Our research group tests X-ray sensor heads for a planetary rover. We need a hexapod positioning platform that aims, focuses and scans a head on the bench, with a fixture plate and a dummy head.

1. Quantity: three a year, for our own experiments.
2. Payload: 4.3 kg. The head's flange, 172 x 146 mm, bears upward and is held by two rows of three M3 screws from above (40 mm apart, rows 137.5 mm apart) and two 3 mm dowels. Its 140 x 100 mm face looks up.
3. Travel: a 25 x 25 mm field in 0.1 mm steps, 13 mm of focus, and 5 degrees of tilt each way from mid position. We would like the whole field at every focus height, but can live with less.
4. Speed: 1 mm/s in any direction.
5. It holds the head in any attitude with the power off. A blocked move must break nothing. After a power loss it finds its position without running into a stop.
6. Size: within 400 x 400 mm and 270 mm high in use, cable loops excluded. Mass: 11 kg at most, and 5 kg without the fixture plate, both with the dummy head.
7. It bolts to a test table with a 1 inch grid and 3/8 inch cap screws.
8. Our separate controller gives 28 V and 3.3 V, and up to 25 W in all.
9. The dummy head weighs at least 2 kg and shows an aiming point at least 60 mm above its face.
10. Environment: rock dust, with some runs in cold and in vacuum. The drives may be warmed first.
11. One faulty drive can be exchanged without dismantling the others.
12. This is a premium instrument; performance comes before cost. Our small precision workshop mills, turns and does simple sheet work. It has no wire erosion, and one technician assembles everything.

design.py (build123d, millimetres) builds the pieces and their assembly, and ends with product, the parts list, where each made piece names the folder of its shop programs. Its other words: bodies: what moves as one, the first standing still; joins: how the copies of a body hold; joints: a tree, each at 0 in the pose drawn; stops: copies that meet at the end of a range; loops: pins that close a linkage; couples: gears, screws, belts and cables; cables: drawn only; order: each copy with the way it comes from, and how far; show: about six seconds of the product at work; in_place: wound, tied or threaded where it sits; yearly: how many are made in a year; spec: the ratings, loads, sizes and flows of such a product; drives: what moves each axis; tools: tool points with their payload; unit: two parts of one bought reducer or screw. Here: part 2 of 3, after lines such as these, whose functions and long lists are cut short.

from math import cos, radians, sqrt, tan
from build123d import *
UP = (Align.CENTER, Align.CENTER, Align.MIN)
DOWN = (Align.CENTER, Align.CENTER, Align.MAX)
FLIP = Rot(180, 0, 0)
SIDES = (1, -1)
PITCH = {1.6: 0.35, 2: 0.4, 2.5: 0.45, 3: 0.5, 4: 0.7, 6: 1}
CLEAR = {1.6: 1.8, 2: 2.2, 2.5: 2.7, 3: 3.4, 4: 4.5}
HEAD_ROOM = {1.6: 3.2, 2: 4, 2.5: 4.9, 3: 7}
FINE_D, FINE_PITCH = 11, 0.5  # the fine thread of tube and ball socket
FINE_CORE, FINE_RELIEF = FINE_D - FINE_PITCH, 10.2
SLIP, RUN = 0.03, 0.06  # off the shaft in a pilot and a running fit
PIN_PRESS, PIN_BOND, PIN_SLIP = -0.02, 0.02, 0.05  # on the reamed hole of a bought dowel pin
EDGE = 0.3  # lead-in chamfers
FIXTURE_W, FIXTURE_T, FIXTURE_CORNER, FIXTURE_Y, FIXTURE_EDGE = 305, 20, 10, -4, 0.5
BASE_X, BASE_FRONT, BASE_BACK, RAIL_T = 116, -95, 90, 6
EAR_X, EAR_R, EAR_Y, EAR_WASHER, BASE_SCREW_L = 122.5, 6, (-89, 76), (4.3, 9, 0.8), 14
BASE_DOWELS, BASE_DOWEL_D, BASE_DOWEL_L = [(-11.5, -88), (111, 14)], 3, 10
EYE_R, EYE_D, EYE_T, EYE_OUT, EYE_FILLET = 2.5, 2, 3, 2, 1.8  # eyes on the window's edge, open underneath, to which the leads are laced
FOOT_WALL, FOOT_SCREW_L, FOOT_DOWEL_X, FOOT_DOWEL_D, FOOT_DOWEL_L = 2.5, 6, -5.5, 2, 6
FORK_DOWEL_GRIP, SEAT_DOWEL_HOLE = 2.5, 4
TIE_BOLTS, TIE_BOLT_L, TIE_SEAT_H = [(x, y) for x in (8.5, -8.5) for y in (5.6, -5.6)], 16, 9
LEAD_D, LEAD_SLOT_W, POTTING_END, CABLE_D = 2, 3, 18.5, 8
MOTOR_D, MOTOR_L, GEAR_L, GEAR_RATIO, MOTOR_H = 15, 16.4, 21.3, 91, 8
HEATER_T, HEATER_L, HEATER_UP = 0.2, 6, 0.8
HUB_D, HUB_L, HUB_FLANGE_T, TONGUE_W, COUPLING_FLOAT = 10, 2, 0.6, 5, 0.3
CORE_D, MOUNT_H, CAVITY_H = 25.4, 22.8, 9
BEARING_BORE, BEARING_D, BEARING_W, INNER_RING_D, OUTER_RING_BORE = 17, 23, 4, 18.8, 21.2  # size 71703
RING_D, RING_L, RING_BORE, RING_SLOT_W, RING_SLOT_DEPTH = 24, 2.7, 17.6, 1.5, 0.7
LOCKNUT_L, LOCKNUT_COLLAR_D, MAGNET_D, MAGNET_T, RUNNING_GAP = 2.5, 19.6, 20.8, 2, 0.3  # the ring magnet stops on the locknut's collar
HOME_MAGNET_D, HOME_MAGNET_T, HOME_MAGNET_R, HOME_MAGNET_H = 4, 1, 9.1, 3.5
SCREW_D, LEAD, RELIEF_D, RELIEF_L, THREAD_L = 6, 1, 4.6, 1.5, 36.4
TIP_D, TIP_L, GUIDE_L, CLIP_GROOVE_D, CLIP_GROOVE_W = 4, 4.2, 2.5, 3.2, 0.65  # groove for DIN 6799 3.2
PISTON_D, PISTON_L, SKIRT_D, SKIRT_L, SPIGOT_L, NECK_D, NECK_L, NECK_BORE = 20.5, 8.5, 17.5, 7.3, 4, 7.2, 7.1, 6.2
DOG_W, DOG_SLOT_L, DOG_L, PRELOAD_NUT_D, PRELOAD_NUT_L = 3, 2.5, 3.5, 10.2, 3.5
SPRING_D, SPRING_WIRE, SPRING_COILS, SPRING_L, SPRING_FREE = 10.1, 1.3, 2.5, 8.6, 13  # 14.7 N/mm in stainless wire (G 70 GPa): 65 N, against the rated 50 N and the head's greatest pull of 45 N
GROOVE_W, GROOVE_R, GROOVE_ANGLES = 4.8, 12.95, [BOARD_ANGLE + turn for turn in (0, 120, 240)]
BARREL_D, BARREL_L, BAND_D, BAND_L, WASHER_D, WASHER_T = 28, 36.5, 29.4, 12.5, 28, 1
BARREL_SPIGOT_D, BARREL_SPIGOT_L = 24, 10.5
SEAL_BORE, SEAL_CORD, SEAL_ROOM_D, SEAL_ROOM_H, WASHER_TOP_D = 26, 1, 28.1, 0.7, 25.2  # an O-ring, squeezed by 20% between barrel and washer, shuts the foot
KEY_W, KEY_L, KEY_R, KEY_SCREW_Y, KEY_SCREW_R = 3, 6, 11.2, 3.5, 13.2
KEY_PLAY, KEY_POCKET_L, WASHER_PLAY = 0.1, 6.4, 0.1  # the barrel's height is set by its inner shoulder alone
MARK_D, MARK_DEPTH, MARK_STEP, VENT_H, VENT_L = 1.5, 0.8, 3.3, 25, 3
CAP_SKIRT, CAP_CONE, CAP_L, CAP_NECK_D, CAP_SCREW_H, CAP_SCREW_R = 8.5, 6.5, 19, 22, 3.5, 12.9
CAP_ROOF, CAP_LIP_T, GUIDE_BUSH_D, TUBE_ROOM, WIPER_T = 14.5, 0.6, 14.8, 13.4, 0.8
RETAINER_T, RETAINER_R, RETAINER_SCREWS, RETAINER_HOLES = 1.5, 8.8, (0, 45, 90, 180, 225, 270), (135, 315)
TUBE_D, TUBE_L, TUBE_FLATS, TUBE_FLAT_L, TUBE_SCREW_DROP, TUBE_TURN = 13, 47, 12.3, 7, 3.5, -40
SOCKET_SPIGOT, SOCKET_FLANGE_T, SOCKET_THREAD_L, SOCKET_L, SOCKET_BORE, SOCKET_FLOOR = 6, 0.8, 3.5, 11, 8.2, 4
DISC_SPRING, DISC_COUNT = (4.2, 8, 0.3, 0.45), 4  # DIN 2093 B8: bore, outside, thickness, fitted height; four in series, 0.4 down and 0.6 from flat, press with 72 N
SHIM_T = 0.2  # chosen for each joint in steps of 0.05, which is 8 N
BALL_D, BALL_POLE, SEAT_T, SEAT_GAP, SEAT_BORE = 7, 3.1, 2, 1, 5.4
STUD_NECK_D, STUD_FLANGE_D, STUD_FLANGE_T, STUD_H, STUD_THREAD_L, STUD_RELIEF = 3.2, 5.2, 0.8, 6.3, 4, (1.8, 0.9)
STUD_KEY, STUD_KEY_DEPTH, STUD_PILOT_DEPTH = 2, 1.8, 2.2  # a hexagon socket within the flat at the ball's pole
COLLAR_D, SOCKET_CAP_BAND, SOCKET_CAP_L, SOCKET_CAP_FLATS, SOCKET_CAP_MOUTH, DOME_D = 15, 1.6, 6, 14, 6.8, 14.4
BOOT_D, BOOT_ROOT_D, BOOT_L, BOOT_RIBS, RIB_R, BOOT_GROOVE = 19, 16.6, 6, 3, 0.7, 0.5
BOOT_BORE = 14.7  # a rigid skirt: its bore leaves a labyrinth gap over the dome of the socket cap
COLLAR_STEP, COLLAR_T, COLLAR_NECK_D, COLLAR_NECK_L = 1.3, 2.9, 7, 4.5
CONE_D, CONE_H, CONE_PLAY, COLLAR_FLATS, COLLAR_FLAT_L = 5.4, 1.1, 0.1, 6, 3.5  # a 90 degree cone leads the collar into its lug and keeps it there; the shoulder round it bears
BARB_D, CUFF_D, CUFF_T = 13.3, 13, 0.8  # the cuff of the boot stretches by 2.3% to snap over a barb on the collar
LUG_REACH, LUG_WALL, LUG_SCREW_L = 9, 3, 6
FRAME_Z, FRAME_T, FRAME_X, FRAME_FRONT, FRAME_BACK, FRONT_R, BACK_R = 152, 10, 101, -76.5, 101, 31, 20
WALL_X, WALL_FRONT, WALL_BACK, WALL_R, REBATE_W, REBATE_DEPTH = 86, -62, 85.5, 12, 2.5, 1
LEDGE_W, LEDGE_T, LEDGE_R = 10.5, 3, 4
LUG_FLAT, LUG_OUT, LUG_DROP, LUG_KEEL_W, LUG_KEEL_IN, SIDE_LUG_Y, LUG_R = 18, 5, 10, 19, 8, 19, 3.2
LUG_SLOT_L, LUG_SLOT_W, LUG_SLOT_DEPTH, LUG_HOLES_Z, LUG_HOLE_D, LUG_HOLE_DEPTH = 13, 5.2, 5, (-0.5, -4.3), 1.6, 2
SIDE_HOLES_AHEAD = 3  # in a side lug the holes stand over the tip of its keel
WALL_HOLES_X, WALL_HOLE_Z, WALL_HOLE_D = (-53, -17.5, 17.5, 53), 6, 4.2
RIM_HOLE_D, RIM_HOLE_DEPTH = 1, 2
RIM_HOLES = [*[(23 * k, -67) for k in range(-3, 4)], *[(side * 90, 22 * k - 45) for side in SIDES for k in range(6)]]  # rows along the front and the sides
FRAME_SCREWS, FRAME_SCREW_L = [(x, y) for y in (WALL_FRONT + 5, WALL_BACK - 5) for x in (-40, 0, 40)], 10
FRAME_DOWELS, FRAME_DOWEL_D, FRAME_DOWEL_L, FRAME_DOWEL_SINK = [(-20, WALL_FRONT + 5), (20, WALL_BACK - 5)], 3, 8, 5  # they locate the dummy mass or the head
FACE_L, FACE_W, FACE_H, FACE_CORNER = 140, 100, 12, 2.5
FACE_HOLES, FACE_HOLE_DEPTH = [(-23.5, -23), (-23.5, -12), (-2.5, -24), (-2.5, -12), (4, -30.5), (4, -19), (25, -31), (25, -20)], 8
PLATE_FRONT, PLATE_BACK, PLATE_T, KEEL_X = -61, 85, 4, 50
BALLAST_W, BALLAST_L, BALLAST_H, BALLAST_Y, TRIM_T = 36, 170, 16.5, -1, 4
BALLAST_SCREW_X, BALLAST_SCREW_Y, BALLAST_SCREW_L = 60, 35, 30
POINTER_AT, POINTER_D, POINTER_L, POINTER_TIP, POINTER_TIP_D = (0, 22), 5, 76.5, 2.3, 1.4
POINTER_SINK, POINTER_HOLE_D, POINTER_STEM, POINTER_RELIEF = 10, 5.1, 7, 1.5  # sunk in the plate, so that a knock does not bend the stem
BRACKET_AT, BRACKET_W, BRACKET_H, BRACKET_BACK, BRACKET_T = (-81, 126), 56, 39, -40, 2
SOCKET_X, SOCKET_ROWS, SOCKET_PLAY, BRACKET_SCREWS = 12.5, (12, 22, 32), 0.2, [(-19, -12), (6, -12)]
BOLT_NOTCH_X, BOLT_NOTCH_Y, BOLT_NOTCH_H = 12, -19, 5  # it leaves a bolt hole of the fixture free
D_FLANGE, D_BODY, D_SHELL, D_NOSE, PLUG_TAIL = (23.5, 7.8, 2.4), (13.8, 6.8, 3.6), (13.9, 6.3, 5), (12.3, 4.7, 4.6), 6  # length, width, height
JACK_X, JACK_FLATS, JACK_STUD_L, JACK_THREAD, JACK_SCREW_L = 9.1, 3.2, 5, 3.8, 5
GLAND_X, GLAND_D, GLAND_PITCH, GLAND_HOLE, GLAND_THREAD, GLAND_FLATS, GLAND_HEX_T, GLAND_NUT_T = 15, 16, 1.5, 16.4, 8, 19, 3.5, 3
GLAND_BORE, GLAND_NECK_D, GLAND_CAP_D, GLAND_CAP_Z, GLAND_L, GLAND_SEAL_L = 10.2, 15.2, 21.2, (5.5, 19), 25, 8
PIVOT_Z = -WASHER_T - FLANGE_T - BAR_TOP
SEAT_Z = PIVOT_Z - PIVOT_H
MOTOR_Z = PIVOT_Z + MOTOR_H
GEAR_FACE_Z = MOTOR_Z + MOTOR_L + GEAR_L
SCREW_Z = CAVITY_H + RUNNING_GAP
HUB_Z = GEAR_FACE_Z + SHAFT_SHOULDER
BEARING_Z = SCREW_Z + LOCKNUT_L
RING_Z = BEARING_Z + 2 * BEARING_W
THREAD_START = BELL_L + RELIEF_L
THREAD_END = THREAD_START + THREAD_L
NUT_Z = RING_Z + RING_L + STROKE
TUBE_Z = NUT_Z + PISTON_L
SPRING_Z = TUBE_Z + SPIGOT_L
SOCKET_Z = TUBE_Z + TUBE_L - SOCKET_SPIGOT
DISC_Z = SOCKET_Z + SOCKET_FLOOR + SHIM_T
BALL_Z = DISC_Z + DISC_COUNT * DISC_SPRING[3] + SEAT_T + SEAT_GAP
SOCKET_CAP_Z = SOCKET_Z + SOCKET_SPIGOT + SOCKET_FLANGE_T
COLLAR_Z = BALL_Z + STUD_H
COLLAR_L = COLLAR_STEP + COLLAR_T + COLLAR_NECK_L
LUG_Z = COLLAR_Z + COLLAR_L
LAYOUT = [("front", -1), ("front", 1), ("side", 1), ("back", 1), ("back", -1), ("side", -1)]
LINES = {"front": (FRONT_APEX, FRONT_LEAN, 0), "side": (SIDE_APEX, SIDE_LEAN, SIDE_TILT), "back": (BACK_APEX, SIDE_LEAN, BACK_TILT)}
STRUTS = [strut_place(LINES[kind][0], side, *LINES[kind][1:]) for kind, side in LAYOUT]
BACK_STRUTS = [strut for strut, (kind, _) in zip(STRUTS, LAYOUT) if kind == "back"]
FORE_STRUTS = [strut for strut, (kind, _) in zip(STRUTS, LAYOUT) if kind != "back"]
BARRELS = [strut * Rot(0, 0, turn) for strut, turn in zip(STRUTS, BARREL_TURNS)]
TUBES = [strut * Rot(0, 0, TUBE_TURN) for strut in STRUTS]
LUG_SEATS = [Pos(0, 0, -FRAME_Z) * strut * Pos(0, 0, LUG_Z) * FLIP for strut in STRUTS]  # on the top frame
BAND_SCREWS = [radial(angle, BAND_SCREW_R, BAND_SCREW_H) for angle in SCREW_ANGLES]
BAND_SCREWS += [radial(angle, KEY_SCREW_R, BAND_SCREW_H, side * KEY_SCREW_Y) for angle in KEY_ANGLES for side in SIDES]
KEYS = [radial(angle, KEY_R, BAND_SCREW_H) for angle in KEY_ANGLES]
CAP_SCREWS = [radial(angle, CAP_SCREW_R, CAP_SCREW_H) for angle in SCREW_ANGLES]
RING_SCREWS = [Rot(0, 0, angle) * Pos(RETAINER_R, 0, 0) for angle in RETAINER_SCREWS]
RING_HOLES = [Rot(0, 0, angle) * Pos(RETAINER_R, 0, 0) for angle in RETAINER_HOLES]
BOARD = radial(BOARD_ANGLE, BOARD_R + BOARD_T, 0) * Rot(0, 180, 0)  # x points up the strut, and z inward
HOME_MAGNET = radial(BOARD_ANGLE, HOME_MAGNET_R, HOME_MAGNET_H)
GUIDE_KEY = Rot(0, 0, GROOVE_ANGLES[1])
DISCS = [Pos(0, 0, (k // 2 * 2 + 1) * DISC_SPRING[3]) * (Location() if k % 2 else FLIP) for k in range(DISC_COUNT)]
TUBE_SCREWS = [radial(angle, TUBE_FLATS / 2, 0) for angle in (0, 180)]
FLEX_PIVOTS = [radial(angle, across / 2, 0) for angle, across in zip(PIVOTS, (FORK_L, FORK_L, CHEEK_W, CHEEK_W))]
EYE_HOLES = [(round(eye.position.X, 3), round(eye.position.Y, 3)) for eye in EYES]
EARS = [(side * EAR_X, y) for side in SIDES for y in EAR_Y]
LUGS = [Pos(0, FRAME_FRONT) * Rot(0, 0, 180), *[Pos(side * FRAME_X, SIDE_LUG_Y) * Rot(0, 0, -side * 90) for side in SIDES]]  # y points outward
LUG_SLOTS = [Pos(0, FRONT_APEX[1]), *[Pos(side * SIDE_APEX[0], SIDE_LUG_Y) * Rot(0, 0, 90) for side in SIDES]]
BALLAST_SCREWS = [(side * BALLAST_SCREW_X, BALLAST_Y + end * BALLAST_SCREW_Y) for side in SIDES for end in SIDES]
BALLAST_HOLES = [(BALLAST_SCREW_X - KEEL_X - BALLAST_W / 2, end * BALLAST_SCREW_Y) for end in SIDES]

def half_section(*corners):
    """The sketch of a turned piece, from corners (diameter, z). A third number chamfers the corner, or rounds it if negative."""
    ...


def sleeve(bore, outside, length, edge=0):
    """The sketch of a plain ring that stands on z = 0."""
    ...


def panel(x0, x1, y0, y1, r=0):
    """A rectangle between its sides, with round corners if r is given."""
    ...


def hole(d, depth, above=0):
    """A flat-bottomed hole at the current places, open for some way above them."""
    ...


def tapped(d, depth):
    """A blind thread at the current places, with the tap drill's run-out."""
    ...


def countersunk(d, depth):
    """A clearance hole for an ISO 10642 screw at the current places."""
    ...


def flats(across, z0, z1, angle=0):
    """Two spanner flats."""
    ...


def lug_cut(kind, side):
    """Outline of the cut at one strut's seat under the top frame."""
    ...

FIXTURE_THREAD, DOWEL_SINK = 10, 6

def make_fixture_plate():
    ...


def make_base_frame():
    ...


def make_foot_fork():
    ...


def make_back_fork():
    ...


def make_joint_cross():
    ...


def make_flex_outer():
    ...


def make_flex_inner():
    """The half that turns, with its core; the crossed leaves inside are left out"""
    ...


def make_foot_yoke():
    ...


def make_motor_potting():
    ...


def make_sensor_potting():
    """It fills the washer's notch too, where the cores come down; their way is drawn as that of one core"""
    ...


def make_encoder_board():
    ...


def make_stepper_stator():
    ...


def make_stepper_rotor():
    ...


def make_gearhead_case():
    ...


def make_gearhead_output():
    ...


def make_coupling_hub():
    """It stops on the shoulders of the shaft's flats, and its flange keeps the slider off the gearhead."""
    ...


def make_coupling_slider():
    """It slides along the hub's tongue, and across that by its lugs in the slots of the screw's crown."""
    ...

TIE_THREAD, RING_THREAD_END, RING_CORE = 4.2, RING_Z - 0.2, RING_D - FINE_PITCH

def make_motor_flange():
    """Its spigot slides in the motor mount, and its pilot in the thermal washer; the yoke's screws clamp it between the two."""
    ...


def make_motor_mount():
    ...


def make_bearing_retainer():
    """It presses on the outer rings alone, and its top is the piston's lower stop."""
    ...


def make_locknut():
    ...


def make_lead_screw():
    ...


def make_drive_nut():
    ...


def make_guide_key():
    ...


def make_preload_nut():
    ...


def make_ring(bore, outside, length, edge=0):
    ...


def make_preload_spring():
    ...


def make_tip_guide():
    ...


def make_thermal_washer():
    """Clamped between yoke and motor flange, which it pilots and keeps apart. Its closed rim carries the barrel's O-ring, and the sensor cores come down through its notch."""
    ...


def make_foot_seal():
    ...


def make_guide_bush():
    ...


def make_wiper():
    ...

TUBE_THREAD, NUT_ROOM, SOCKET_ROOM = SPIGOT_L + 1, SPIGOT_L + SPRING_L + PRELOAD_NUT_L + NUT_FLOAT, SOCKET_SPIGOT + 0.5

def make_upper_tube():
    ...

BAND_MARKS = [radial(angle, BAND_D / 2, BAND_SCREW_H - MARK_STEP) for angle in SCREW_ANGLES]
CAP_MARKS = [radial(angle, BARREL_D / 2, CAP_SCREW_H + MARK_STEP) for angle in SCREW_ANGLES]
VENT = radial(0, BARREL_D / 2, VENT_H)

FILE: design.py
def make_barrel():
    spigot, top = BARREL_SPIGOT_D - RUN, BARREL_L + BARREL_SPIGOT_L
    with BuildPart() as barrel:
        revolve(half_section((CORE_D, SEAL_ROOM_H, EDGE), (SEAL_ROOM_D, SEAL_ROOM_H), (SEAL_ROOM_D, 0), (BAND_D, 0, EDGE), (BAND_D, BAND_L, 0.5), (BARREL_D, BAND_L), (BARREL_D, BARREL_L, 0.2), (spigot, BARREL_L), (spigot, top, EDGE),
                             (PISTON_D, top, EDGE), (PISTON_D, MOUNT_H, EDGE), (CORE_D, MOUNT_H)))
        with Locations(*[Rot(0, 0, angle) for angle in GROOVE_ANGLES]):
            Box(GROOVE_R, GROOVE_W, top, align=(Align.MIN, Align.CENTER, Align.MIN), mode=Mode.SUBTRACT)
        with Locations(*BAND_SCREWS):
            hole(HEAD_ROOM[1.6], 0, above=3)
            hole(CLEAR[1.6], 3)
        with Locations(*BAND_MARKS):
            hole(MARK_D, MARK_DEPTH)
        with BuildSketch(*[Plane(spot) for spot in KEYS]):
            SlotOverall(KEY_L, KEY_W)
        extrude(amount=2 * KEY_W, mode=Mode.SUBTRACT)
        with Locations(*[Pos(0, 0, BARREL_L) * spot for spot in CAP_SCREWS]):
            hole(1.6, 4)
        with Locations(VENT):
            hole(3, 2 * VENT_L)
    return barrel.part


RING_THREAD = 3.2


def make_shoulder_cap():
    lip, step, room = CAP_ROOF + CAP_LIP_T, BARREL_SPIGOT_L + 0.2, PISTON_D + 0.2
    with BuildPart() as cap:
        revolve(half_section((BARREL_SPIGOT_D, 0, EDGE), (BARREL_D, 0, 0.2), (BARREL_D, CAP_SKIRT), (CAP_NECK_D, CAP_SKIRT + CAP_CONE), (CAP_NECK_D, CAP_L), (GUIDE_BUSH_D, CAP_L), (GUIDE_BUSH_D, lip),
                             (TUBE_ROOM, lip), (TUBE_ROOM, CAP_ROOF), (room, CAP_ROOF), (room, step), (BARREL_SPIGOT_D, step)))
        with Locations(*CAP_SCREWS):
            hole(HEAD_ROOM[1.6], 0, above=3)
            hole(CLEAR[1.6], 2)
        with Locations(*CAP_MARKS):
            hole(MARK_D, MARK_DEPTH)
        with Locations(*[Pos(0, 0, CAP_L) * spot for spot in RING_SCREWS]):
            tapped(1.6, RING_THREAD)
    return cap.part


def make_wiper_retainer():
    with BuildPart() as retainer:
        revolve(half_section((TUBE_ROOM, 0), (CAP_NECK_D, 0), (CAP_NECK_D, RETAINER_T, 0.2), (TUBE_ROOM, RETAINER_T)))
        with Locations(*RING_SCREWS, *RING_HOLES):
            hole(CLEAR[1.6], 0, above=RETAINER_T)
    return retainer.part


def make_ball_socket():
    spigot, flange = FINE_CORE - RUN, SOCKET_SPIGOT + SOCKET_FLANGE_T
    with BuildPart() as socket:
        revolve(half_section((0, 0), (spigot, 0, EDGE), (spigot, SOCKET_SPIGOT), (TUBE_D, SOCKET_SPIGOT), (TUBE_D, flange), (FINE_RELIEF, flange), (FINE_RELIEF, flange + 1), (FINE_D, flange + 1),
                             (FINE_D, flange + SOCKET_THREAD_L - 0.4), (FINE_RELIEF, flange + SOCKET_THREAD_L), (FINE_RELIEF, SOCKET_L), (SOCKET_BORE, SOCKET_L, 0.2), (SOCKET_BORE, SOCKET_FLOOR), (0, SOCKET_FLOOR)))
        with Locations(Pos(0, 0, SOCKET_SPIGOT - TUBE_SCREW_DROP) * TUBE_SCREWS[0]):
            hole(1.6, TUBE_D)
    return socket.part


def make_ball_seat():
    with BuildPart() as seat:
        revolve(sleeve(SEAT_BORE, SOCKET_BORE - SLIP, SEAT_T))
        with Locations((0, 0, SEAT_T + SEAT_GAP)):
            Sphere((BALL_D + SLIP) / 2, mode=Mode.SUBTRACT)
    return seat.part


def make_ball_stud():
    neck, pole, flange = sqrt(BALL_D**2 - STUD_NECK_D**2) / 2, sqrt(BALL_D**2 / 4 - BALL_POLE**2), STUD_H - STUD_FLANGE_T
    with BuildPart() as stud:
        with BuildSketch(Plane.XZ):
            with BuildLine():
                ThreePointArc((pole, -BALL_POLE), (BALL_D / 2, 0), (STUD_NECK_D / 2, neck))
                Polyline((STUD_NECK_D / 2, neck), (0, neck), (0, -BALL_POLE), (pole, -BALL_POLE))
            make_face()
        revolve()
        revolve(half_section((0, neck), (STUD_NECK_D, neck), (STUD_NECK_D, flange), (STUD_FLANGE_D, flange), (STUD_FLANGE_D, STUD_H), (STUD_RELIEF[0], STUD_H), (STUD_RELIEF[0], STUD_H + STUD_RELIEF[1]),
                             (2.5, STUD_H + STUD_RELIEF[1]), (2.5, STUD_H + STUD_THREAD_L, EDGE), (0, STUD_H + STUD_THREAD_L)))
        with Locations(Pos(0, 0, -BALL_POLE) * FLIP):
            hole(STUD_KEY + PIN_SLIP, STUD_PILOT_DEPTH)
        with BuildSketch(Plane.XY.offset(-BALL_POLE)):
            RegularPolygon(STUD_KEY / 2, 6, major_radius=False)
        extrude(amount=STUD_KEY_DEPTH, mode=Mode.SUBTRACT)
    return stud.part


SOCKET_CAP_ROOF = BALL_Z + SEAT_GAP + SEAT_T - SOCKET_CAP_Z
SOCKET_CAP_THREAD = SOCKET_THREAD_L + 0.3


def make_socket_cap():
    with BuildPart() as cap:
        with Locations((0, 0, BALL_Z - SOCKET_CAP_Z)):
            Sphere(DOME_D / 2)
        Cylinder(COLLAR_D / 2, SOCKET_CAP_L, align=UP, mode=Mode.INTERSECT)
        revolve(half_section((0, 0), (COLLAR_D, 0, EDGE), (COLLAR_D, SOCKET_CAP_BAND), (0, SOCKET_CAP_BAND)))
        with Locations(FLIP):
            for d, depth in ((FINE_D, SOCKET_CAP_THREAD), (FINE_CORE, SOCKET_CAP_ROOF), (SOCKET_CAP_MOUTH, SOCKET_CAP_L)):
                hole(d, depth)
        flats(SOCKET_CAP_FLATS, 0, SOCKET_CAP_BAND)
    return cap.part


RIB_W = (BOOT_L - (BOOT_RIBS - 1) * BOOT_GROOVE) / BOOT_RIBS
RIBS = [k * (RIB_W + BOOT_GROOVE) for k in range(BOOT_RIBS)]


def make_boot():
    outside = [corner for z in RIBS for corner in ((BOOT_ROOT_D, z), (BOOT_D, z, -RIB_R), (BOOT_D, z + RIB_W, -RIB_R), (BOOT_ROOT_D, z + RIB_W))]
    cuff = BOOT_L - CUFF_T
    with BuildPart() as boot:
        revolve(half_section((BOOT_BORE, 0), *outside[1:-1], (CUFF_D, BOOT_L), (CUFF_D, cuff), (BOOT_BORE, cuff)))
    return boot.part


def make_top_collar():
    barb, disc, cone, top = COLLAR_STEP - CUFF_T, COLLAR_STEP + COLLAR_T, CONE_D - CONE_PLAY, COLLAR_L + CONE_H
    with BuildPart() as collar:
        revolve(half_section((2.5, 0), (CUFF_D - 0.2, 0), (BARB_D, barb - 0.1), (BARB_D, barb), (CUFF_D, barb), (CUFF_D, COLLAR_STEP), (COLLAR_D, COLLAR_STEP), (COLLAR_D, disc, 0.8),
                             (COLLAR_NECK_D, disc), (COLLAR_NECK_D, COLLAR_L), (cone, COLLAR_L), (cone - 2 * CONE_H, top), (2.5, top)))
        flats(COLLAR_FLATS, COLLAR_L - COLLAR_FLAT_L, COLLAR_L)
    return collar.part


def lug_plan():
    """One lug, seen from above, with the frame's edge on the x axis."""
    root = LUG_FLAT / 2 + LUG_OUT
    with BuildSketch() as sketch:
        Polygon((-root, -LUG_KEEL_IN), (root, -LUG_KEEL_IN), (root, 0), (LUG_FLAT / 2, LUG_OUT), (-LUG_FLAT / 2, LUG_OUT), (-root, 0), align=None)
    return sketch.sketch


def lug_keel():
    return lug_plan() & panel(-LUG_KEEL_W / 2, LUG_KEEL_W / 2, -LUG_KEEL_IN, LUG_OUT)


def frame_outline():
    with BuildSketch() as sketch:
        add(panel(-FRAME_X, FRAME_X, FRAME_FRONT, FRAME_BACK))
        fillet(sketch.vertices().group_by(Axis.Y)[0], FRONT_R)
        fillet(sketch.vertices().group_by(Axis.Y)[-1], BACK_R)
        with Locations(*LUGS):
            add(lug_plan())
        roots = [(lug * Pos(side * (LUG_FLAT / 2 + LUG_OUT), 0)).position for lug in LUGS for side in SIDES]
        fillet([sketch.vertices().sort_by_distance(root)[0] for root in roots], WALL_R / 2)
    return sketch.sketch


def frame_steps():
    """Floor height and plan of the rebate, the well and the opening."""
    steps = ((FRAME_T - REBATE_DEPTH, REBATE_W, WALL_R + REBATE_W), (LEDGE_T, 0, WALL_R), (0, -LEDGE_W, LEDGE_R))
    return [(z, panel(-WALL_X - out, WALL_X + out, WALL_FRONT - out, WALL_BACK + out, r)) for z, out, r in steps]


LUG_HOLES = [lug * Pos(side * SIDE_HOLES_AHEAD, LUG_OUT, z) * Rot(-90, 0, 0) for lug, side in zip(LUGS, (0, *SIDES)) for z in LUG_HOLES_Z]
WALL_HOLES = [Pos(x, FRAME_BACK, WALL_HOLE_Z) * Rot(-90, 0, 0) for x in WALL_HOLES_X]


def frame_blank():
    """The top frame before its seats and holes are cut."""
    with BuildPart() as frame:
        extrude(frame_outline(), FRAME_T)
        for lug in LUGS:
            extrude(lug * lug_keel(), LUG_DROP, dir=(0, 0, -1))
        for z, plan in frame_steps():
            extrude(Pos(0, 0, z) * plan, FRAME_T, mode=Mode.SUBTRACT)
    return frame.part


def make_top_frame():
    with BuildPart() as frame:
        add(frame_blank())
        for seat, (kind, side) in zip(LUG_SEATS, LAYOUT):
            extrude(seat * lug_cut(kind, side), 2 * LUG_DROP, mode=Mode.SUBTRACT)
        with BuildSketch(Plane.XY.offset(FRAME_T)):
            with Locations(*LUG_SLOTS):
                SlotOverall(LUG_SLOT_L, LUG_SLOT_W)
        extrude(amount=-LUG_SLOT_DEPTH, mode=Mode.SUBTRACT)
        with Locations(*LUG_SEATS):
            hole(CLEAR[2.5], LUG_WALL)
            Cone(CLEAR[2.5] / 2, CONE_D / 2, (CONE_D - CLEAR[2.5]) / 2, align=DOWN, mode=Mode.SUBTRACT)
            with Locations((0, 0, -LUG_WALL)):
                hole(HEAD_ROOM[2.5], 2 * FRAME_T)
        for spots, d in ((FRAME_SCREWS, CLEAR[3]), (FRAME_DOWELS, FRAME_DOWEL_D + PIN_BOND)):
            with Locations(*[(x, y, LEDGE_T) for x, y in spots]):
                hole(d, LEDGE_T)
        with Locations(*LUG_HOLES):
            hole(LUG_HOLE_D, LUG_HOLE_DEPTH)
        with Locations(*[(x, y, FRAME_T) for x, y in RIM_HOLES]):
            hole(RIM_HOLE_D, RIM_HOLE_DEPTH)
        with Locations(*WALL_HOLES):
            hole(WALL_HOLE_D, FRAME_BACK - WALL_BACK)
    return frame.part


def face_outline():
    with BuildSketch() as sketch:
        Rectangle(FACE_L, FACE_W)
        chamfer(sketch.vertices(), FACE_CORNER)
    return sketch.sketch


PLATE_THREAD, BALLAST_THREAD, KEEL_H = 8, 11, BALLAST_H + TRIM_T
POINTER_SEAT = FACE_H - POINTER_SINK


def make_centre_plate():
    with BuildPart() as plate:
        extrude(face_outline(), FACE_H)
        extrude(panel(-WALL_X, WALL_X, PLATE_FRONT, PLATE_BACK), -PLATE_T)
        extrude(panel(-KEEL_X, KEEL_X, PLATE_FRONT, PLATE_BACK), -PLATE_T - KEEL_H)
        with Locations(*[(x, y, FACE_H) for x, y in FACE_HOLES]):
            tapped(4, FACE_HOLE_DEPTH)
        with Locations((*POINTER_AT, POINTER_SEAT)):
            hole(POINTER_HOLE_D, 0, above=POINTER_SINK)
            tapped(4, PLATE_THREAD)
        with Locations(*FRAME_SCREWS):
            tapped(3, PLATE_THREAD)
        with Locations(*FRAME_DOWELS):
            hole(FRAME_DOWEL_D + PIN_PRESS, FRAME_DOWEL_SINK + 1)
        with Locations(*[Pos(x, y, -PLATE_T) * FLIP for x, y in BALLAST_SCREWS]):
            tapped(4, BALLAST_THREAD)
    return plate.part


def make_ballast_block():
    with BuildPart() as block:
        Box(BALLAST_W, BALLAST_L, BALLAST_H, align=DOWN)
        with Locations(*BALLAST_HOLES):
            hole(CLEAR[4], BALLAST_H)
    return block.part


def make_trim_plate():
    with BuildPart() as plate:
        Box(BALLAST_W, BALLAST_L, TRIM_T, align=UP)
        with Locations(*[Pos(x, y) * FLIP for x, y in BALLAST_HOLES]):
            countersunk(4, TRIM_T)
    return plate.part


def make_pointer():
    with BuildPart() as pointer:
        revolve(half_section((0, -POINTER_STEM), (4, -POINTER_STEM, 0.5), (4, -POINTER_RELIEF), (3, -POINTER_RELIEF), (3, 0), (POINTER_D, 0), (POINTER_D, POINTER_L - POINTER_TIP),
                             (POINTER_TIP_D, POINTER_L, -1), (0, POINTER_L)))
    return pointer.part


SOCKETS = [Pos(-side * SOCKET_X, BRACKET_T, SOCKET_ROWS[list(LINES).index(kind)]) * Rot(-90, 0, 0) for kind, side in LAYOUT]  # on the bracket, z toward the plug
GLANDS = [Pos(-side * GLAND_X, BRACKET_BACK, SOCKET_ROWS[1]) * Rot(90, 0, 0) for side in SIDES]  # z away from the sockets
JACKS = [Pos(side * JACK_X, 0) for side in SIDES]
PLUG_Z = D_FLANGE[2] + D_SHELL[2]


def socket_hole():
    x, y = (size / 2 + SOCKET_PLAY for size in D_BODY[:2])
    return panel(-x, x, -y, y, 1)


def make_socket_bracket():
    with BuildPart() as bracket:
        with BuildSketch(Plane.YZ) as channel:
            add(panel(BRACKET_BACK, BRACKET_T, 0, BRACKET_H))
            fillet(channel.vertices().group_by(Axis.Y)[0], 2 * BRACKET_T)
            add(panel(BRACKET_BACK + BRACKET_T, 0, BRACKET_T, 2 * BRACKET_H, BRACKET_T), mode=Mode.SUBTRACT)
        extrude(amount=BRACKET_W / 2, both=True)
        extrude(panel(BOLT_NOTCH_X, BRACKET_W, BOLT_NOTCH_Y, BRACKET_T), BOLT_NOTCH_H, mode=Mode.SUBTRACT)
        with Locations(*GLANDS):
            hole(GLAND_HOLE, BRACKET_T)
        with Locations(*[(x, y, BRACKET_T) for x, y in BRACKET_SCREWS]):
            hole(CLEAR[3], BRACKET_T)
        for socket in SOCKETS:
            extrude(socket * socket_hole(), -BRACKET_T, mode=Mode.SUBTRACT)
        with Locations(*[socket * jack for socket in SOCKETS for jack in JACKS]):
            hole(2, BRACKET_T)
    return bracket.part


def make_cable_gland():
    """With its seal drawn shut on the cable."""
    cap, dome = GLAND_CAP_Z
    seal = GLAND_L - GLAND_SEAL_L
    with BuildPart() as gland:
        with BuildSketch():
            RegularPolygon(GLAND_FLATS / 2, 6, major_radius=False)
            Circle(GLAND_BORE / 2, mode=Mode.SUBTRACT)
        extrude(amount=GLAND_HEX_T)
        revolve(half_section((GLAND_BORE, -GLAND_THREAD, EDGE), (GLAND_D, -GLAND_THREAD, EDGE), (GLAND_D, 0), (GLAND_NECK_D, 0), (GLAND_NECK_D, cap), (GLAND_CAP_D, cap), (GLAND_CAP_D, dome, -5),
                             (GLAND_NECK_D, GLAND_L), (CABLE_D, GLAND_L), (CABLE_D, seal), (GLAND_BORE, seal)))
    return gland.part


def make_gland_nut():
    with BuildPart() as nut:
        with BuildSketch():
            RegularPolygon(GLAND_FLATS / 2, 6, major_radius=False)
            Circle(GLAND_D / 2, mode=Mode.SUBTRACT)
        extrude(amount=GLAND_NUT_T)
    return nut.part


def d_shape(length, width):
    """The keyed outline of a Micro-D shell."""
    with BuildSketch() as sketch:
        Trapezoid(length, width, 80)
        fillet(sketch.vertices(), width / 4)
    return sketch.sketch


def d_flange():
    with BuildSketch() as sketch:
        RectangleRounded(*D_FLANGE[:2], 1)
        with Locations(*JACKS):
            Circle(CLEAR[2] / 2, mode=Mode.SUBTRACT)
    return sketch.sketch


def make_socket():
    with BuildPart() as socket:
        extrude(d_flange(), D_FLANGE[2])
        with BuildSketch():
            RectangleRounded(*D_BODY[:2], 1)
        extrude(amount=-D_BODY[2])
        extrude(d_shape(*D_SHELL[:2]), PLUG_Z)
        extrude(Pos(0, 0, PLUG_Z) * d_shape(D_NOSE[0] + 2 * RUN, D_NOSE[1] + 2 * RUN), -D_SHELL[2], mode=Mode.SUBTRACT)
    return socket.part


def make_plug():
    with BuildPart() as plug:
        extrude(d_flange(), D_FLANGE[2])
        with BuildSketch():
            RectangleRounded(*D_BODY[:2], 1)
        extrude(amount=D_FLANGE[2] + PLUG_TAIL)
        extrude(d_shape(*D_NOSE[:2]), -D_NOSE[2])
    return plug.part


def make_jack_post():
    with BuildPart() as post:
        with BuildSketch():
            RegularPolygon(JACK_FLATS / 2, 6, major_radius=False, rotation=30)
        extrude(amount=D_SHELL[2])
        Cylinder(1, JACK_STUD_L, align=DOWN)
        with Locations((0, 0, D_SHELL[2])):
            hole(2, JACK_THREAD)
    return post.part


def make_screw(d, length, head="cap"):
    """A socket screw: cap (ISO 4762), button (ISO 7380), sunk (ISO 10642) or set (ISO 4026)."""
    across, key = {1.6: (3, 1.5), 2: (3.8, 1.5), 2.5: (4.5, 2), 3: (5.5, 2.5), 4: (7, 3)}[d]
    top, key, corners = {
        "cap": (d, key, [(d, 0), (across, 0), (across, d, 0.08 * d)]),
        "button": (0.55 * d, 2 * d / 3, [(d, 0), (1.9 * d, 0), (1.9 * d, 0.1 * d), (1.5 * d, 0.38 * d), (d, 0.55 * d)]),
        "sunk": (0, 0.65 * d, [(d, -0.62 * d), (2.24 * d, 0)]),
        "set": (0, 0.45 * d, [(d, 0)]),
    }[head]
    with BuildPart() as screw:
        revolve(half_section((0, -length), (d, -length, 0.12 * d), *corners, (0, top)))
        with BuildSketch(Plane.XY.offset(top)):
            RegularPolygon(key / 2, 6, major_radius=False)
        extrude(amount=-0.45 * d, mode=Mode.SUBTRACT)
    return screw.part


def make_pin(d, length):
    with BuildPart() as pin:
        revolve(half_section((0, 0), (d, 0, d / 10), (d, length, d / 10), (0, length)))
    return pin.part


def make_barrel_key():
    with BuildPart() as key:
        with BuildSketch():
            SlotOverall(KEY_L - KEY_PLAY, KEY_W - KEY_PLAY)
            Circle(1.6 / 2, mode=Mode.SUBTRACT)  # a screw in this thread jacks the key out, which frees the barrel
        extrude(amount=KEY_W)
    return key.part


def make_bearing_outer():
    """The outer ring, with its balls and cage."""
    bore, rim = INNER_RING_D + 0.1, OUTER_RING_BORE
    with BuildPart() as ring:
        revolve(half_section((rim, 0), (BEARING_D, 0, 0.2), (BEARING_D, BEARING_W, 0.2), (rim, BEARING_W), (rim, BEARING_W - EDGE), (bore, BEARING_W - EDGE), (bore, EDGE), (rim, EDGE)))
    return ring.part


def make_e_clip():
    with BuildPart() as clip:
        with BuildSketch():
            Circle(3.5)
            Circle(CLIP_GROOVE_D / 2, mode=Mode.SUBTRACT)
            Polygon((0, 0), (4, -3), (4, 3), align=None, mode=Mode.SUBTRACT)
        extrude(amount=0.6)
    return clip.part


def make_disc_spring():
    bore, outside, thickness, height = DISC_SPRING
    with BuildPart() as spring:
        revolve(half_section((bore, 0), (outside, height - thickness), (outside, height), (bore, thickness)))
    return spring.part


def each(piece, z=0, spots=(Location(),), struts=STRUTS):
    """A piece's copies in all six struts, at height z."""
    return [strut * Pos(0, 0, z) * spot * piece for strut in struts for spot in spots]


def on_plan(spots):
    return [Pos(x, y) for x, y in spots]


BALLAST_PLACES = [Pos(side * (KEEL_X + BALLAST_W / 2), BALLAST_Y, FRAME_Z - PLATE_T) * Rot(0, 0, 90 - side * 90) for side in SIDES]
BRACKET = Pos(*BRACKET_AT, FIXTURE_T) * Rot(0, 0, 180)
SOCKET_PLACES = [BRACKET * socket for socket in SOCKETS]
PLUG_END = PLUG_Z + D_FLANGE[2] + PLUG_TAIL
LANE_R, BUNDLE_D, TAPE_W, TIE_W, TIE_T, TAIL_L, TAIL_SPLAY = LEAD_D, 3 * LEAD_D, 1.2, 4.8, 0.4, 4, 50  # a tie round a bundle is four turns of tape
ANCHOR_Z = FIXTURE_T + RAIL_T + TIE_T + BUNDLE_D / 2

RIGHT_EYE, LEFT_EYE, *BACK_EYES = [(x, y, ANCHOR_Z) for x, y in EYE_HOLES[1:]]
# Each bundle is laced to the frame where the slack loops from the feet end, and again before it fans out to the plugs
HARNESS = {1: [RIGHT_EYE, (89, 46, 30), BACK_EYES[0], (46, 96, 31), (6, 102, 31), (-24, 84, 31), BACK_EYES[1], (-68, 85, 33)],
           -1: [LEFT_EYE, (-88, 46, 30), BACK_EYES[2], (-86, 86, 33)]}
# Lane in the bundle, the station where a lead joins it, and its slack way there from the foot, as on the right side
SENSOR_WAYS = {
    "front": (4, 0, [(78.5, -107, 56), (86, -110, 53.5), (93.5, -104, 54), (94, -93, 57), (92, -80, 60.5), (92.5, -64, 58), (96, -47, 44), (102, -30, 32), (106, -10, 28.5)]),
    "side": (2, 0, [(105, -96, 89), (104, -104, 80), (101, -104, 68), (97, -98, 62), (93, -86, 62.5), (92, -76, 63.5), (93, -62, 60), (95, -45, 47), (99, -28, 37), (101.5, -10, 33)]),
    "back": (1, 1, [(108, 39, 34), (110, 26, 30), (108, 12, 33), (98.5, 3.5, 36), (89.5, 11, 36), (91, 30, 30.5)]),
}
MOTOR_WAYS = {"front": (5, 0, [(78, -45, 56), (88, -36, 42), (97, -22, 31), (100.5, -8, 28.5)]), "side": (0, 0, [(107, -42, 45), (107, -28, 38), (104, -10, 31)])}
BACK_MOTOR_WAYS = {1: (3, 4, [(106, 99, 57), (97, 107, 55), (84, 103, 48), (68, 98, 41), (44, 101, 37)]),
                   -1: (3, 2, [(106, 99, 57), (97, 107, 55), (87, 101, 54), (83, 85, 53), (75, 68, 50), (68, 51, 47), (73, 38, 43), (84, 42, 38.5), (85.5, 57, 33.5)])}


def stations(side):
    """Places along the laced bundle of one side, as far as where it fans out to the plugs, with z pointing ahead and y down; it lies level on the eyes."""
    spine = [Vector(spot) for spot in HARNESS[side]]
    ahead = [b - a for a, b in zip([spine[0], *spine], [*spine[1:], spine[-1]])]
    ahead = [Vector(heading.X, heading.Y) if at.Z == ANCHOR_Z else heading for at, heading in zip(spine, ahead)]
    return [Plane(at, x_dir=heading.cross(Vector(0, 0, 1)), z_dir=heading).location for at, heading in zip(spine, ahead)]


def add_tails(d):
    """The two cut ends at the knot of a tie."""
    with Locations(*[Pos(0, -(d + TIE_T) / 2) * Rot(0, 0, side * TAIL_SPLAY) for side in SIDES]):
        Box(TIE_T / 2, TAIL_L, TAPE_W, align=(Align.CENTER, Align.MAX, Align.CENTER))


def make_tie(d, width):
    with BuildPart() as tie:
        Cylinder(d / 2 + TIE_T, width)
        Cylinder(d / 2, width, mode=Mode.SUBTRACT)
        add_tails(d)
    return tie.part


def make_anchor_tie():
    """One turn of tape round a bundle, down through the eye under it, and up round the eye's rim."""
    with BuildPart() as tie:
        with BuildSketch():
            for out, mode in ((TIE_T, Mode.ADD), (0, Mode.SUBTRACT)):
                Circle(BUNDLE_D / 2 + out, mode=mode)
                add(panel(EYE_D / 2 - TAPE_W / 4 - out, EYE_R + out, 0, BUNDLE_D / 2 + TIE_T + EYE_T + out), mode=mode)
        extrude(amount=TAPE_W / 2, both=True)
        add_tails(BUNDLE_D)
    return tie.part


def lead_tie(side, before, at, after):
    """The place of a tie on a single lead, at one point of its slack way."""
    before, at, after = (Vector(side * x, y, z) for x, y, z in (before, at, after))
    heading = sum((stretch / stretch.length**2 for stretch in (at - before, after - at)), Vector())
    return Plane(at, x_dir=heading.cross(Vector(0, 0, 1)), z_dir=heading).location


LACED = [station for side in SIDES for station in stations(side)[:-1]]
TIES = [station for station in LACED if station.position.Z != ANCHOR_Z]
ANCHORS = [station * Rot(0, 180 * (station.x_axis.direction.dot(station.position) > 0), 0) for station in LACED if station.position.Z == ANCHOR_Z]  # x points into the window
LEAD_TIES = [lead_tie(side, *SENSOR_WAYS[kind][2][:3]) for kind, side in LAYOUT if kind != "back"]

if __name__ == "__main__":
    small_screw, ballast, trim = make_screw(1.6, 4), make_ballast_block(), make_trim_plate()
    socket, plug, jack_post, jack_screw = make_socket(), make_plug(), make_jack_post(), make_screw(2, JACK_SCREW_L)
    base_screw, base_washer, base_dowel, bracket_screw = make_screw(4, BASE_SCREW_L), make_ring(*EAR_WASHER), make_pin(BASE_DOWEL_D, BASE_DOWEL_L), make_screw(3, 8)
    frame_screw, frame_dowel, ballast_screw = make_screw(3, FRAME_SCREW_L, "button"), make_pin(FRAME_DOWEL_D, FRAME_DOWEL_L), make_screw(4, BALLAST_SCREW_L, "sunk")
    tie, small_tie, anchor, gland, gland_nut = make_tie(BUNDLE_D, TIE_W), make_tie(LEAD_D, 2 * TAPE_W), make_anchor_tie(), make_cable_gland(), make_gland_nut()
    bearings = [Pos(0, 0, k * BEARING_W) for k in range(2)]
    assembly = Compound(children=[
        Pos(0, FIXTURE_Y, FIXTURE_T) * make_fixture_plate(),  # Fixture plate-1
        Pos(0, 0, FIXTURE_T) * make_base_frame(),  # Base frame-1
        *[Pos(x, y, FIXTURE_T + RAIL_T) * base_washer for x, y in EARS],  # Base washer
        *[Pos(x, y, FIXTURE_T + RAIL_T + EAR_WASHER[2]) * base_screw for x, y in EARS],  # Base screw
        *[Pos(x, y, FIXTURE_T - DOWEL_SINK) * base_dowel for x, y in BASE_DOWELS],  # Base dowel
        BRACKET * make_socket_bracket(),  # Socket bracket-1
        *[BRACKET * Pos(x, y, BRACKET_T) * bracket_screw for x, y in BRACKET_SCREWS],  # Bracket screw
        *[BRACKET * place * gland for place in GLANDS],  # Cable gland
        *[BRACKET * place * Pos(0, 0, -BRACKET_T - GLAND_NUT_T) * gland_nut for place in GLANDS],  # Gland nut
        *[place * socket for place in SOCKET_PLACES],  # Socket
        *[place * Pos(0, 0, D_FLANGE[2]) * jack * jack_post for place in SOCKET_PLACES for jack in JACKS],  # Jack post
        *[place * Pos(0, 0, PLUG_Z) * plug for place in SOCKET_PLACES],  # Plug
        *[place * Pos(0, 0, PLUG_Z + D_FLANGE[2]) * jack * jack_screw for place in SOCKET_PLACES for jack in JACKS],  # Jack screw
        *[place * tie for place in TIES],  # Lacing tie
        *[place * anchor for place in ANCHORS],  # Anchor tie
        *[place * small_tie for place in LEAD_TIES],  # Lead tie
        *each(make_foot_fork(), SEAT_Z, struts=FORE_STRUTS),  # Foot fork
        *each(make_back_fork(), SEAT_Z, struts=BACK_STRUTS),  # Back fork
        *each(make_screw(3, FOOT_SCREW_L, "button"), SEAT_Z - FOOT_WALL, [FLIP]),  # Foot screw
        *each(make_pin(FOOT_DOWEL_D, FOOT_DOWEL_L), SEAT_Z + FORK_DOWEL_GRIP - FOOT_DOWEL_L, [Pos(FOOT_DOWEL_X, 0)]),  # Foot dowel
        *each(make_joint_cross(), PIVOT_Z),  # Joint cross
        *each(make_flex_outer(), PIVOT_Z, FLEX_PIVOTS),  # Flex pivot outer
        *each(make_flex_inner(), PIVOT_Z, FLEX_PIVOTS),  # Flex pivot inner
        *each(make_foot_yoke(), PIVOT_Z),  # Foot yoke
        *each(make_sensor_potting()),  # Sensor potting
        *each(make_motor_potting(), 0, [Rot(0, 0, 180)]),  # Motor potting
        *each(make_encoder_board(), 0, [BOARD]),  # Encoder board
        *each(make_screw(2, TIE_BOLT_L), PIVOT_Z + TIE_SEAT_H, [spot * FLIP for spot in on_plan(TIE_BOLTS)]),  # Yoke screw
        *each(make_motor_mount()),  # Motor mount
        *each(make_stepper_stator(), MOTOR_Z),  # Stepper stator
        *each(make_stepper_rotor(), MOTOR_Z),  # Stepper rotor
        *each(make_gearhead_case(), GEAR_FACE_Z),  # Gearhead case
        *each(make_gearhead_output(), GEAR_FACE_Z),  # Gearhead output
        *each(make_ring(MOTOR_D, MOTOR_D + 2 * HEATER_T, HEATER_L), MOTOR_Z + HEATER_UP),  # Heater
        *each(make_motor_flange()),  # Motor flange
        *each(make_coupling_hub(), HUB_Z),  # Coupling hub
        *each(make_coupling_slider(), HUB_Z + HUB_FLANGE_T),  # Coupling slider
        *each(make_bearing_outer(), BEARING_Z, bearings),  # Bearing outer ring
        *each(make_ring(BEARING_BORE, INNER_RING_D, BEARING_W), BEARING_Z, bearings),  # Bearing inner ring
        *each(make_bearing_retainer(), RING_Z),  # Bearing retainer
        *each(make_locknut(), SCREW_Z),  # Locknut
        *each(make_ring(INNER_RING_D + PIN_SLIP, MAGNET_D, MAGNET_T), SCREW_Z),  # Encoder magnet
        *each(make_lead_screw(), SCREW_Z),  # Lead screw
        *each(make_tip_guide(), SCREW_Z + THREAD_END),  # Tip guide
        *each(make_e_clip(), SCREW_Z + THREAD_END + GUIDE_L + 0.05),  # E-clip
        *each(make_drive_nut(), NUT_Z),  # Drive nut
        *each(make_pin(HOME_MAGNET_D, HOME_MAGNET_T), NUT_Z, [HOME_MAGNET]),  # Home magnet
        *each(make_preload_spring(), SPRING_Z),  # Preload spring
        *each(make_preload_nut(), SPRING_Z + SPRING_L),  # Preload nut
        *each(make_upper_tube(), TUBE_Z, struts=TUBES),  # Upper tube
        *each(make_thermal_washer()),  # Thermal washer
        *each(make_foot_seal(), (SEAL_ROOM_H - WASHER_PLAY) / 2),  # Foot seal
        *each(make_barrel(), struts=BARRELS),  # Barrel
        *each(make_guide_key(), 0, [GUIDE_KEY]),  # Guide key
        *each(make_barrel_key(), 0, KEYS),  # Barrel key
        *each(small_screw, 0, BAND_SCREWS),  # Barrel screw
        *each(make_screw(3, VENT_L, "set"), 0, [VENT], BARRELS),  # Vent plug
        *each(make_shoulder_cap(), BARREL_L),  # Shoulder cap
        *each(make_screw(1.6, 2.5), BARREL_L, CAP_SCREWS),  # Cap screw
        *each(make_guide_bush(), BARREL_L + CAP_ROOF + CAP_LIP_T),  # Guide bush
        *each(make_wiper(), BARREL_L + CAP_L - WIPER_T),  # Wiper
        *each(make_wiper_retainer(), BARREL_L + CAP_L),  # Wiper retainer
        *each(small_screw, BARREL_L + CAP_L + RETAINER_T, RING_SCREWS),  # Retainer screw
        *each(make_ball_socket(), SOCKET_Z, struts=TUBES),  # Ball socket
        *each(small_screw, TUBE_Z + TUBE_L - TUBE_SCREW_DROP, TUBE_SCREWS, TUBES),  # Tube screw
        *each(make_ring(4, DISC_SPRING[1], SHIM_T), DISC_Z - SHIM_T),  # Shim
        *each(make_disc_spring(), DISC_Z, DISCS),  # Disc spring
        *each(make_ball_seat(), BALL_Z, [turn * Pos(0, 0, -SEAT_GAP - SEAT_T) for turn in (Location(), FLIP)]),  # Ball seat
        *each(make_ball_stud(), BALL_Z),  # Ball stud
        *each(make_socket_cap(), SOCKET_CAP_Z),  # Socket cap
        *each(make_boot(), COLLAR_Z + COLLAR_STEP - BOOT_L),  # Boot
        *each(make_top_collar(), COLLAR_Z),  # Top collar
        *each(make_screw(2.5, LUG_SCREW_L), LUG_Z + LUG_WALL),  # Lug screw
        Pos(0, 0, FRAME_Z) * make_top_frame(),  # Top frame-1
        Pos(0, 0, FRAME_Z) * make_centre_plate(),  # Centre plate-1
        *[Pos(x, y, FRAME_Z + LEDGE_T) * frame_screw for x, y in FRAME_SCREWS],  # Frame screw
        *[Pos(x, y, FRAME_Z - FRAME_DOWEL_SINK) * frame_dowel for x, y in FRAME_DOWELS],  # Frame dowel
        *[place * ballast for place in BALLAST_PLACES],  # Ballast block
        *[place * Pos(0, 0, -KEEL_H) * trim for place in BALLAST_PLACES],  # Trim plate
        *[Pos(x, y, FRAME_Z - PLATE_T - KEEL_H) * FLIP * ballast_screw for x, y in BALLAST_SCREWS],  # Ballast screw
        Pos(*POINTER_AT, FRAME_Z + POINTER_SEAT) * make_pointer(),  # Pointer-1
    ])


def made(name, material, finish, *threads):
    return name, {"folder": name.lower().replace(" ", "_"), "material": material, "finish": finish, **({"threads": list(threads)} if threads else {})}


def thread(male, d, pitch, z0, z1, x=0, y=0):
    return {"male": male, "d": d, "pitch": pitch, "from": [x, y, z0], "to": [x, y, z1]}


def fine(male, z0, z1, d=FINE_D):
    return thread(male, d, FINE_PITCH, z0, z1)


def point(place, x=0, y=0, z=0):
    return [round(v, 4) for v in (place * Pos(x, y, z)).position]


AL6061, AL7075, TITANIUM, STAINLESS, BRONZE = "aluminium 6061-T6", "aluminium 7075-T6", "titanium grade 2", "stainless steel 303", "phosphor bronze"
HARDENED = "stainless steel 420"
WHITE, DARK_METAL, FRAME_METAL = "#e6e4de paint", "#5e5850 titanium", "#8f867a titanium"
GEARMOTOR = f"vacuum stepper motor 15 x 16.4 mm, 24 steps, 0.15 A 35 ohm (1.6 W), 6 mNm holding, with three-stage planetary gearbox {GEAR_RATIO}:1, 350 mNm"
BEARING = "angular contact ball bearing 71703, 17 x 23 x 4, 25 degrees, C0 0.65 kN, sold as a back-to-back pair whose faces are ground for 60 N of preload"
FLEX_PIVOT = "cross-leaf flexural pivot, cantilever type, 1/4 x 0.4 inch, 15 degrees each way, 158 N radial"
POTTING, TAPE = "two-part polyurethane potting compound, blue, low outgassing", "polyester lacing tape 1.2 wide"

PIECES = dict([
    made("Fixture plate", AL6061, "#7a746a aluminium"),
    made("Base frame", AL7075, WHITE),
    made("Socket bracket", "aluminium 5052-H32", "aluminium"),
    made("Foot fork", TITANIUM, DARK_METAL),
    made("Back fork", TITANIUM, DARK_METAL),
    made("Joint cross", TITANIUM, DARK_METAL),
    made("Foot yoke", TITANIUM, DARK_METAL),
    made("Encoder board", "FR4", "green plastic"),
    made("Motor mount", AL7075, "aluminium", fine(False, MOUNT_H, RING_THREAD_END, RING_D)),
    made("Motor flange", AL7075, "aluminium"),
    made("Coupling hub", STAINLESS, "stainless steel"),
    made("Coupling slider", BRONZE, "bronze"),
    made("Bearing retainer", STAINLESS, "stainless steel", fine(True, 0, RING_L, RING_D)),
    made("Locknut", STAINLESS, "stainless steel", fine(False, 0, LOCKNUT_L, BEARING_BORE)),
    made("Lead screw", STAINLESS, "stainless steel", thread(True, SCREW_D, LEAD, THREAD_END, THREAD_START), fine(True, 0, LOCKNUT_L + FINE_PITCH, BEARING_BORE)),
    made("Tip guide", "acetal (POM)", "#8a5a2a plastic"),
    made("Drive nut", BRONZE, "bronze", thread(False, SCREW_D, LEAD, SKIRT_L, PISTON_L + SPIGOT_L), fine(True, PISTON_L + SPIGOT_L, PISTON_L + 1)),
    made("Preload spring", "stainless spring steel 301", "stainless steel"),
    made("Preload nut", BRONZE, "bronze", thread(False, SCREW_D, LEAD, 0, PRELOAD_NUT_L)),
    made("Upper tube", AL7075, WHITE, fine(False, 0, TUBE_THREAD)),  # its white is a baked PTFE coat, on hard anodising
    made("Thermal washer", "phenolic laminate", "#a8703c plastic"),
    made("Barrel", AL7075, WHITE),  # hard anodised all over, and then painted outside
    made("Guide key", STAINLESS, "stainless steel"),
    made("Barrel key", STAINLESS, "stainless steel"),
    made("Shoulder cap", AL7075, WHITE),
    made("Guide bush", "acetal (POM)", "#8a5a2a plastic"),
    made("Wiper", "PTFE", "white plastic"),
    made("Wiper retainer", AL7075, WHITE),
    made("Ball socket", TITANIUM, FRAME_METAL, fine(True, SOCKET_SPIGOT + SOCKET_FLANGE_T + SOCKET_THREAD_L, SOCKET_SPIGOT + SOCKET_FLANGE_T + 1)),
    made("Ball seat", BRONZE, "bronze"),
    made("Ball stud", HARDENED, "stainless steel", thread(True, 2.5, PITCH[2.5], STUD_H + STUD_THREAD_L, STUD_H + STUD_RELIEF[1])),
    made("Socket cap", STAINLESS, "stainless steel", fine(False, 0, SOCKET_CAP_THREAD)),
    made("Boot", "PTFE", "#f0ebdf plastic"),
    made("Top collar", TITANIUM, FRAME_METAL, thread(False, 2.5, PITCH[2.5], 0, COLLAR_L + CONE_H)),
    made("Top frame", TITANIUM, FRAME_METAL),
    made("Centre plate", AL6061, "polished aluminium", thread(False, 4, PITCH[4], POINTER_SEAT, POINTER_SEAT - PLATE_THREAD, *POINTER_AT)),
    made("Ballast block", AL6061, "aluminium"),
    made("Trim plate", AL6061, "aluminium"),
    made("Pointer", HARDENED, "polished stainless steel", thread(True, 4, PITCH[4], -POINTER_STEM, -POINTER_RELIEF)),
])
STANDARD = {
    "Base screw": "ISO4762 M4x14", "Base washer": "ISO7089 M4", "Base dowel": "ISO2338 3x10", "Bracket screw": "ISO4762 M3x8", "Jack screw": "ISO4762 M2x5", "Foot screw": "ISO7380 M3x6",
    "Foot dowel": "ISO2338 2x6", "Yoke screw": "ISO4762 M2x16", "E-clip": "DIN6799 3.2", "Barrel screw": "ISO4762 M1.6x4", "Cap screw": "ISO4762 M1.6x2.5",
    "Retainer screw": "ISO4762 M1.6x4", "Tube screw": "ISO4762 M1.6x4", "Lug screw": "ISO4762 M2.5x6", "Frame screw": "ISO7380 M3x10", "Frame dowel": "ISO2338 3x8", "Ballast screw": "ISO10642 M4x30",
}
PIECES |= {name: {"bought": size, "finish": "stainless steel"} for name, size in STANDARD.items()}
PIECES |= {
    "Stepper stator": {"bought": GEARMOTOR, "finish": "stainless steel", "material": "steel", "grams": 10},
    "Stepper rotor": {"bought": GEARMOTOR, "finish": "blackened steel", "material": "steel", "grams": 2},
    "Gearhead case": {"bought": GEARMOTOR, "finish": "stainless steel", "material": "steel", "grams": 14},
    "Gearhead output": {"bought": GEARMOTOR, "finish": "steel", "material": "steel", "grams": 9},
    "Bearing outer ring": {"bought": BEARING, "finish": "stainless steel", "material": "stainless steel 440C", "grams": 2.4},
    "Bearing inner ring": {"bought": BEARING, "finish": "stainless steel", "material": "stainless steel 440C", "grams": 1.5},
    "Flex pivot outer": {"bought": FLEX_PIVOT, "finish": "stainless steel", "material": "stainless steel 420", "grams": 0.5},
    "Flex pivot inner": {"bought": FLEX_PIVOT, "finish": "stainless steel", "material": "stainless steel 420", "grams": 0.7},
    "Encoder magnet": {"bought": "SmCo ring magnet 20.8 x 18.85 x 2, magnetised across its diameter", "finish": "nickel", "material": "steel", "grams": 1},
    "Heater": {"bought": "polyimide foil heater 28 V 1 W", "finish": "#c47a1e plastic", "material": "polyimide", "grams": 0.2},
    "Home magnet": {"bought": "SmCo disc magnet 4 x 1, magnetised along its axis", "finish": "nickel", "material": "steel", "grams": 0.1},
    "Sensor potting": {"bought": POTTING, "finish": "#3f7fa8 rubber", "material": "polyurethane", "grams": 0.1},
    "Motor potting": {"bought": POTTING, "finish": "#3f7fa8 rubber", "material": "polyurethane", "grams": 0.06},
    "Foot seal": {"bought": "ORING 26x1", "finish": "#a8703c rubber", "material": "silicone"},
    "Lacing tie": {"bought": TAPE, "finish": "white plastic", "material": "fabric", "grams": 0.05},
    "Anchor tie": {"bought": TAPE, "finish": "white plastic", "material": "fabric", "grams": 0.03},
    "Lead tie": {"bought": TAPE, "finish": "white plastic", "material": "fabric", "grams": 0.01},
    "Cable gland": {"bought": "GLAND M16", "finish": "black plastic", "material": "PA6"},
    "Gland nut": {"bought": "lock nut for a cable gland, M16 x 1.5, 19 across flats", "finish": "nickel", "material": "brass", "grams": 3, "threads": [thread(False, GLAND_D, GLAND_PITCH, 0, GLAND_NUT_T)]},
    "Vent plug": {"bought": "sintered vent screw M3x3", "finish": "stainless steel", "material": "stainless steel 316", "grams": 0.1, "threads": [thread(True, 3, PITCH[3], 0, -VENT_L)]},
    "Disc spring": {"bought": "disc spring DIN 2093 B 8 x 4.2 x 0.3, free height 0.55", "finish": "stainless steel", "material": "stainless spring steel 301", "grams": 0.1},
    "Shim": {"bought": "shim ring DIN 988 4 x 8 x 0.2", "finish": "stainless steel", "material": "stainless spring steel 301", "grams": 0.06},
    "Socket": {"bought": "Micro-D socket, 15 poles 3 A, MIL-DTL-83513", "finish": "nickel", "material": "aluminium", "grams": 2.5},
    "Plug": {"bought": "Micro-D plug, 15 poles 3 A, MIL-DTL-83513, with potted solder cups", "finish": "nickel", "material": "aluminium", "grams": 3},
    "Jack post": {"bought": "Micro-D jack post, 3.2 across flats", "finish": "stainless steel", "material": "stainless steel 303", "grams": 0.4,
                  "threads": [thread(True, 2, PITCH[2], 0, -JACK_STUD_L), thread(False, 2, PITCH[2], D_SHELL[2], D_SHELL[2] - JACK_THREAD)]},
}

NUMBERS = range(1, len(STRUTS) + 1)
PER_STRUT = {"Flex pivot outer": 4, "Flex pivot inner": 4, "Yoke screw": 4, "Bearing outer ring": 2, "Bearing inner ring": 2, "Barrel key": 3, "Barrel screw": 9, "Cap screw": 3,
             "Retainer screw": 6, "Tube screw": 2, "Disc spring": DISC_COUNT, "Ball seat": 2, "Jack screw": 2}
FORKS = dict(zip(NUMBERS, ["Foot fork-1", "Foot fork-2", "Foot fork-3", "Back fork-1", "Back fork-2", "Foot fork-4"]))


def of(n, *names):
    """The copies of these pieces in strut n."""
    return [f"{name}-{(n - 1) * PER_STRUT.get(name, 1) + k + 1}" for name in names for k in range(PER_STRUT.get(name, 1))]


def copies(name, count):
    return [f"{name}-{k + 1}" for k in range(count)]


def way(place, x=0, y=0, z=1):
    return [round(v, 6) for v in ((place * Pos(x, y, z)).position - place.position).normalized()]


def strut_bodies(n):
    return {
        f"cross {n}": of(n, "Joint cross", "Flex pivot inner"),
        f"barrel {n}": of(n, "Flex pivot outer")[2:] + of(
            n, "Foot yoke", "Sensor potting", "Motor potting", "Encoder board", "Yoke screw", "Motor mount", "Motor flange", "Stepper stator", "Gearhead case", "Heater", "Bearing outer ring", "Bearing retainer",
            "Thermal washer", "Foot seal", "Barrel", "Guide key", "Barrel key", "Barrel screw", "Vent plug", "Shoulder cap", "Cap screw", "Guide bush", "Wiper", "Wiper retainer", "Retainer screw"),
        f"rotor {n}": of(n, "Stepper rotor"),
        f"screw {n}": of(n, "Lead screw", "Gearhead output", "Coupling hub", "Coupling slider", "Bearing inner ring", "Locknut", "Encoder magnet", "Tip guide", "E-clip"),
        f"rod {n}": of(n, "Drive nut", "Home magnet", "Preload spring", "Preload nut", "Upper tube", "Ball socket", "Tube screw", "Shim", "Disc spring", "Ball seat", "Socket cap"),
    }
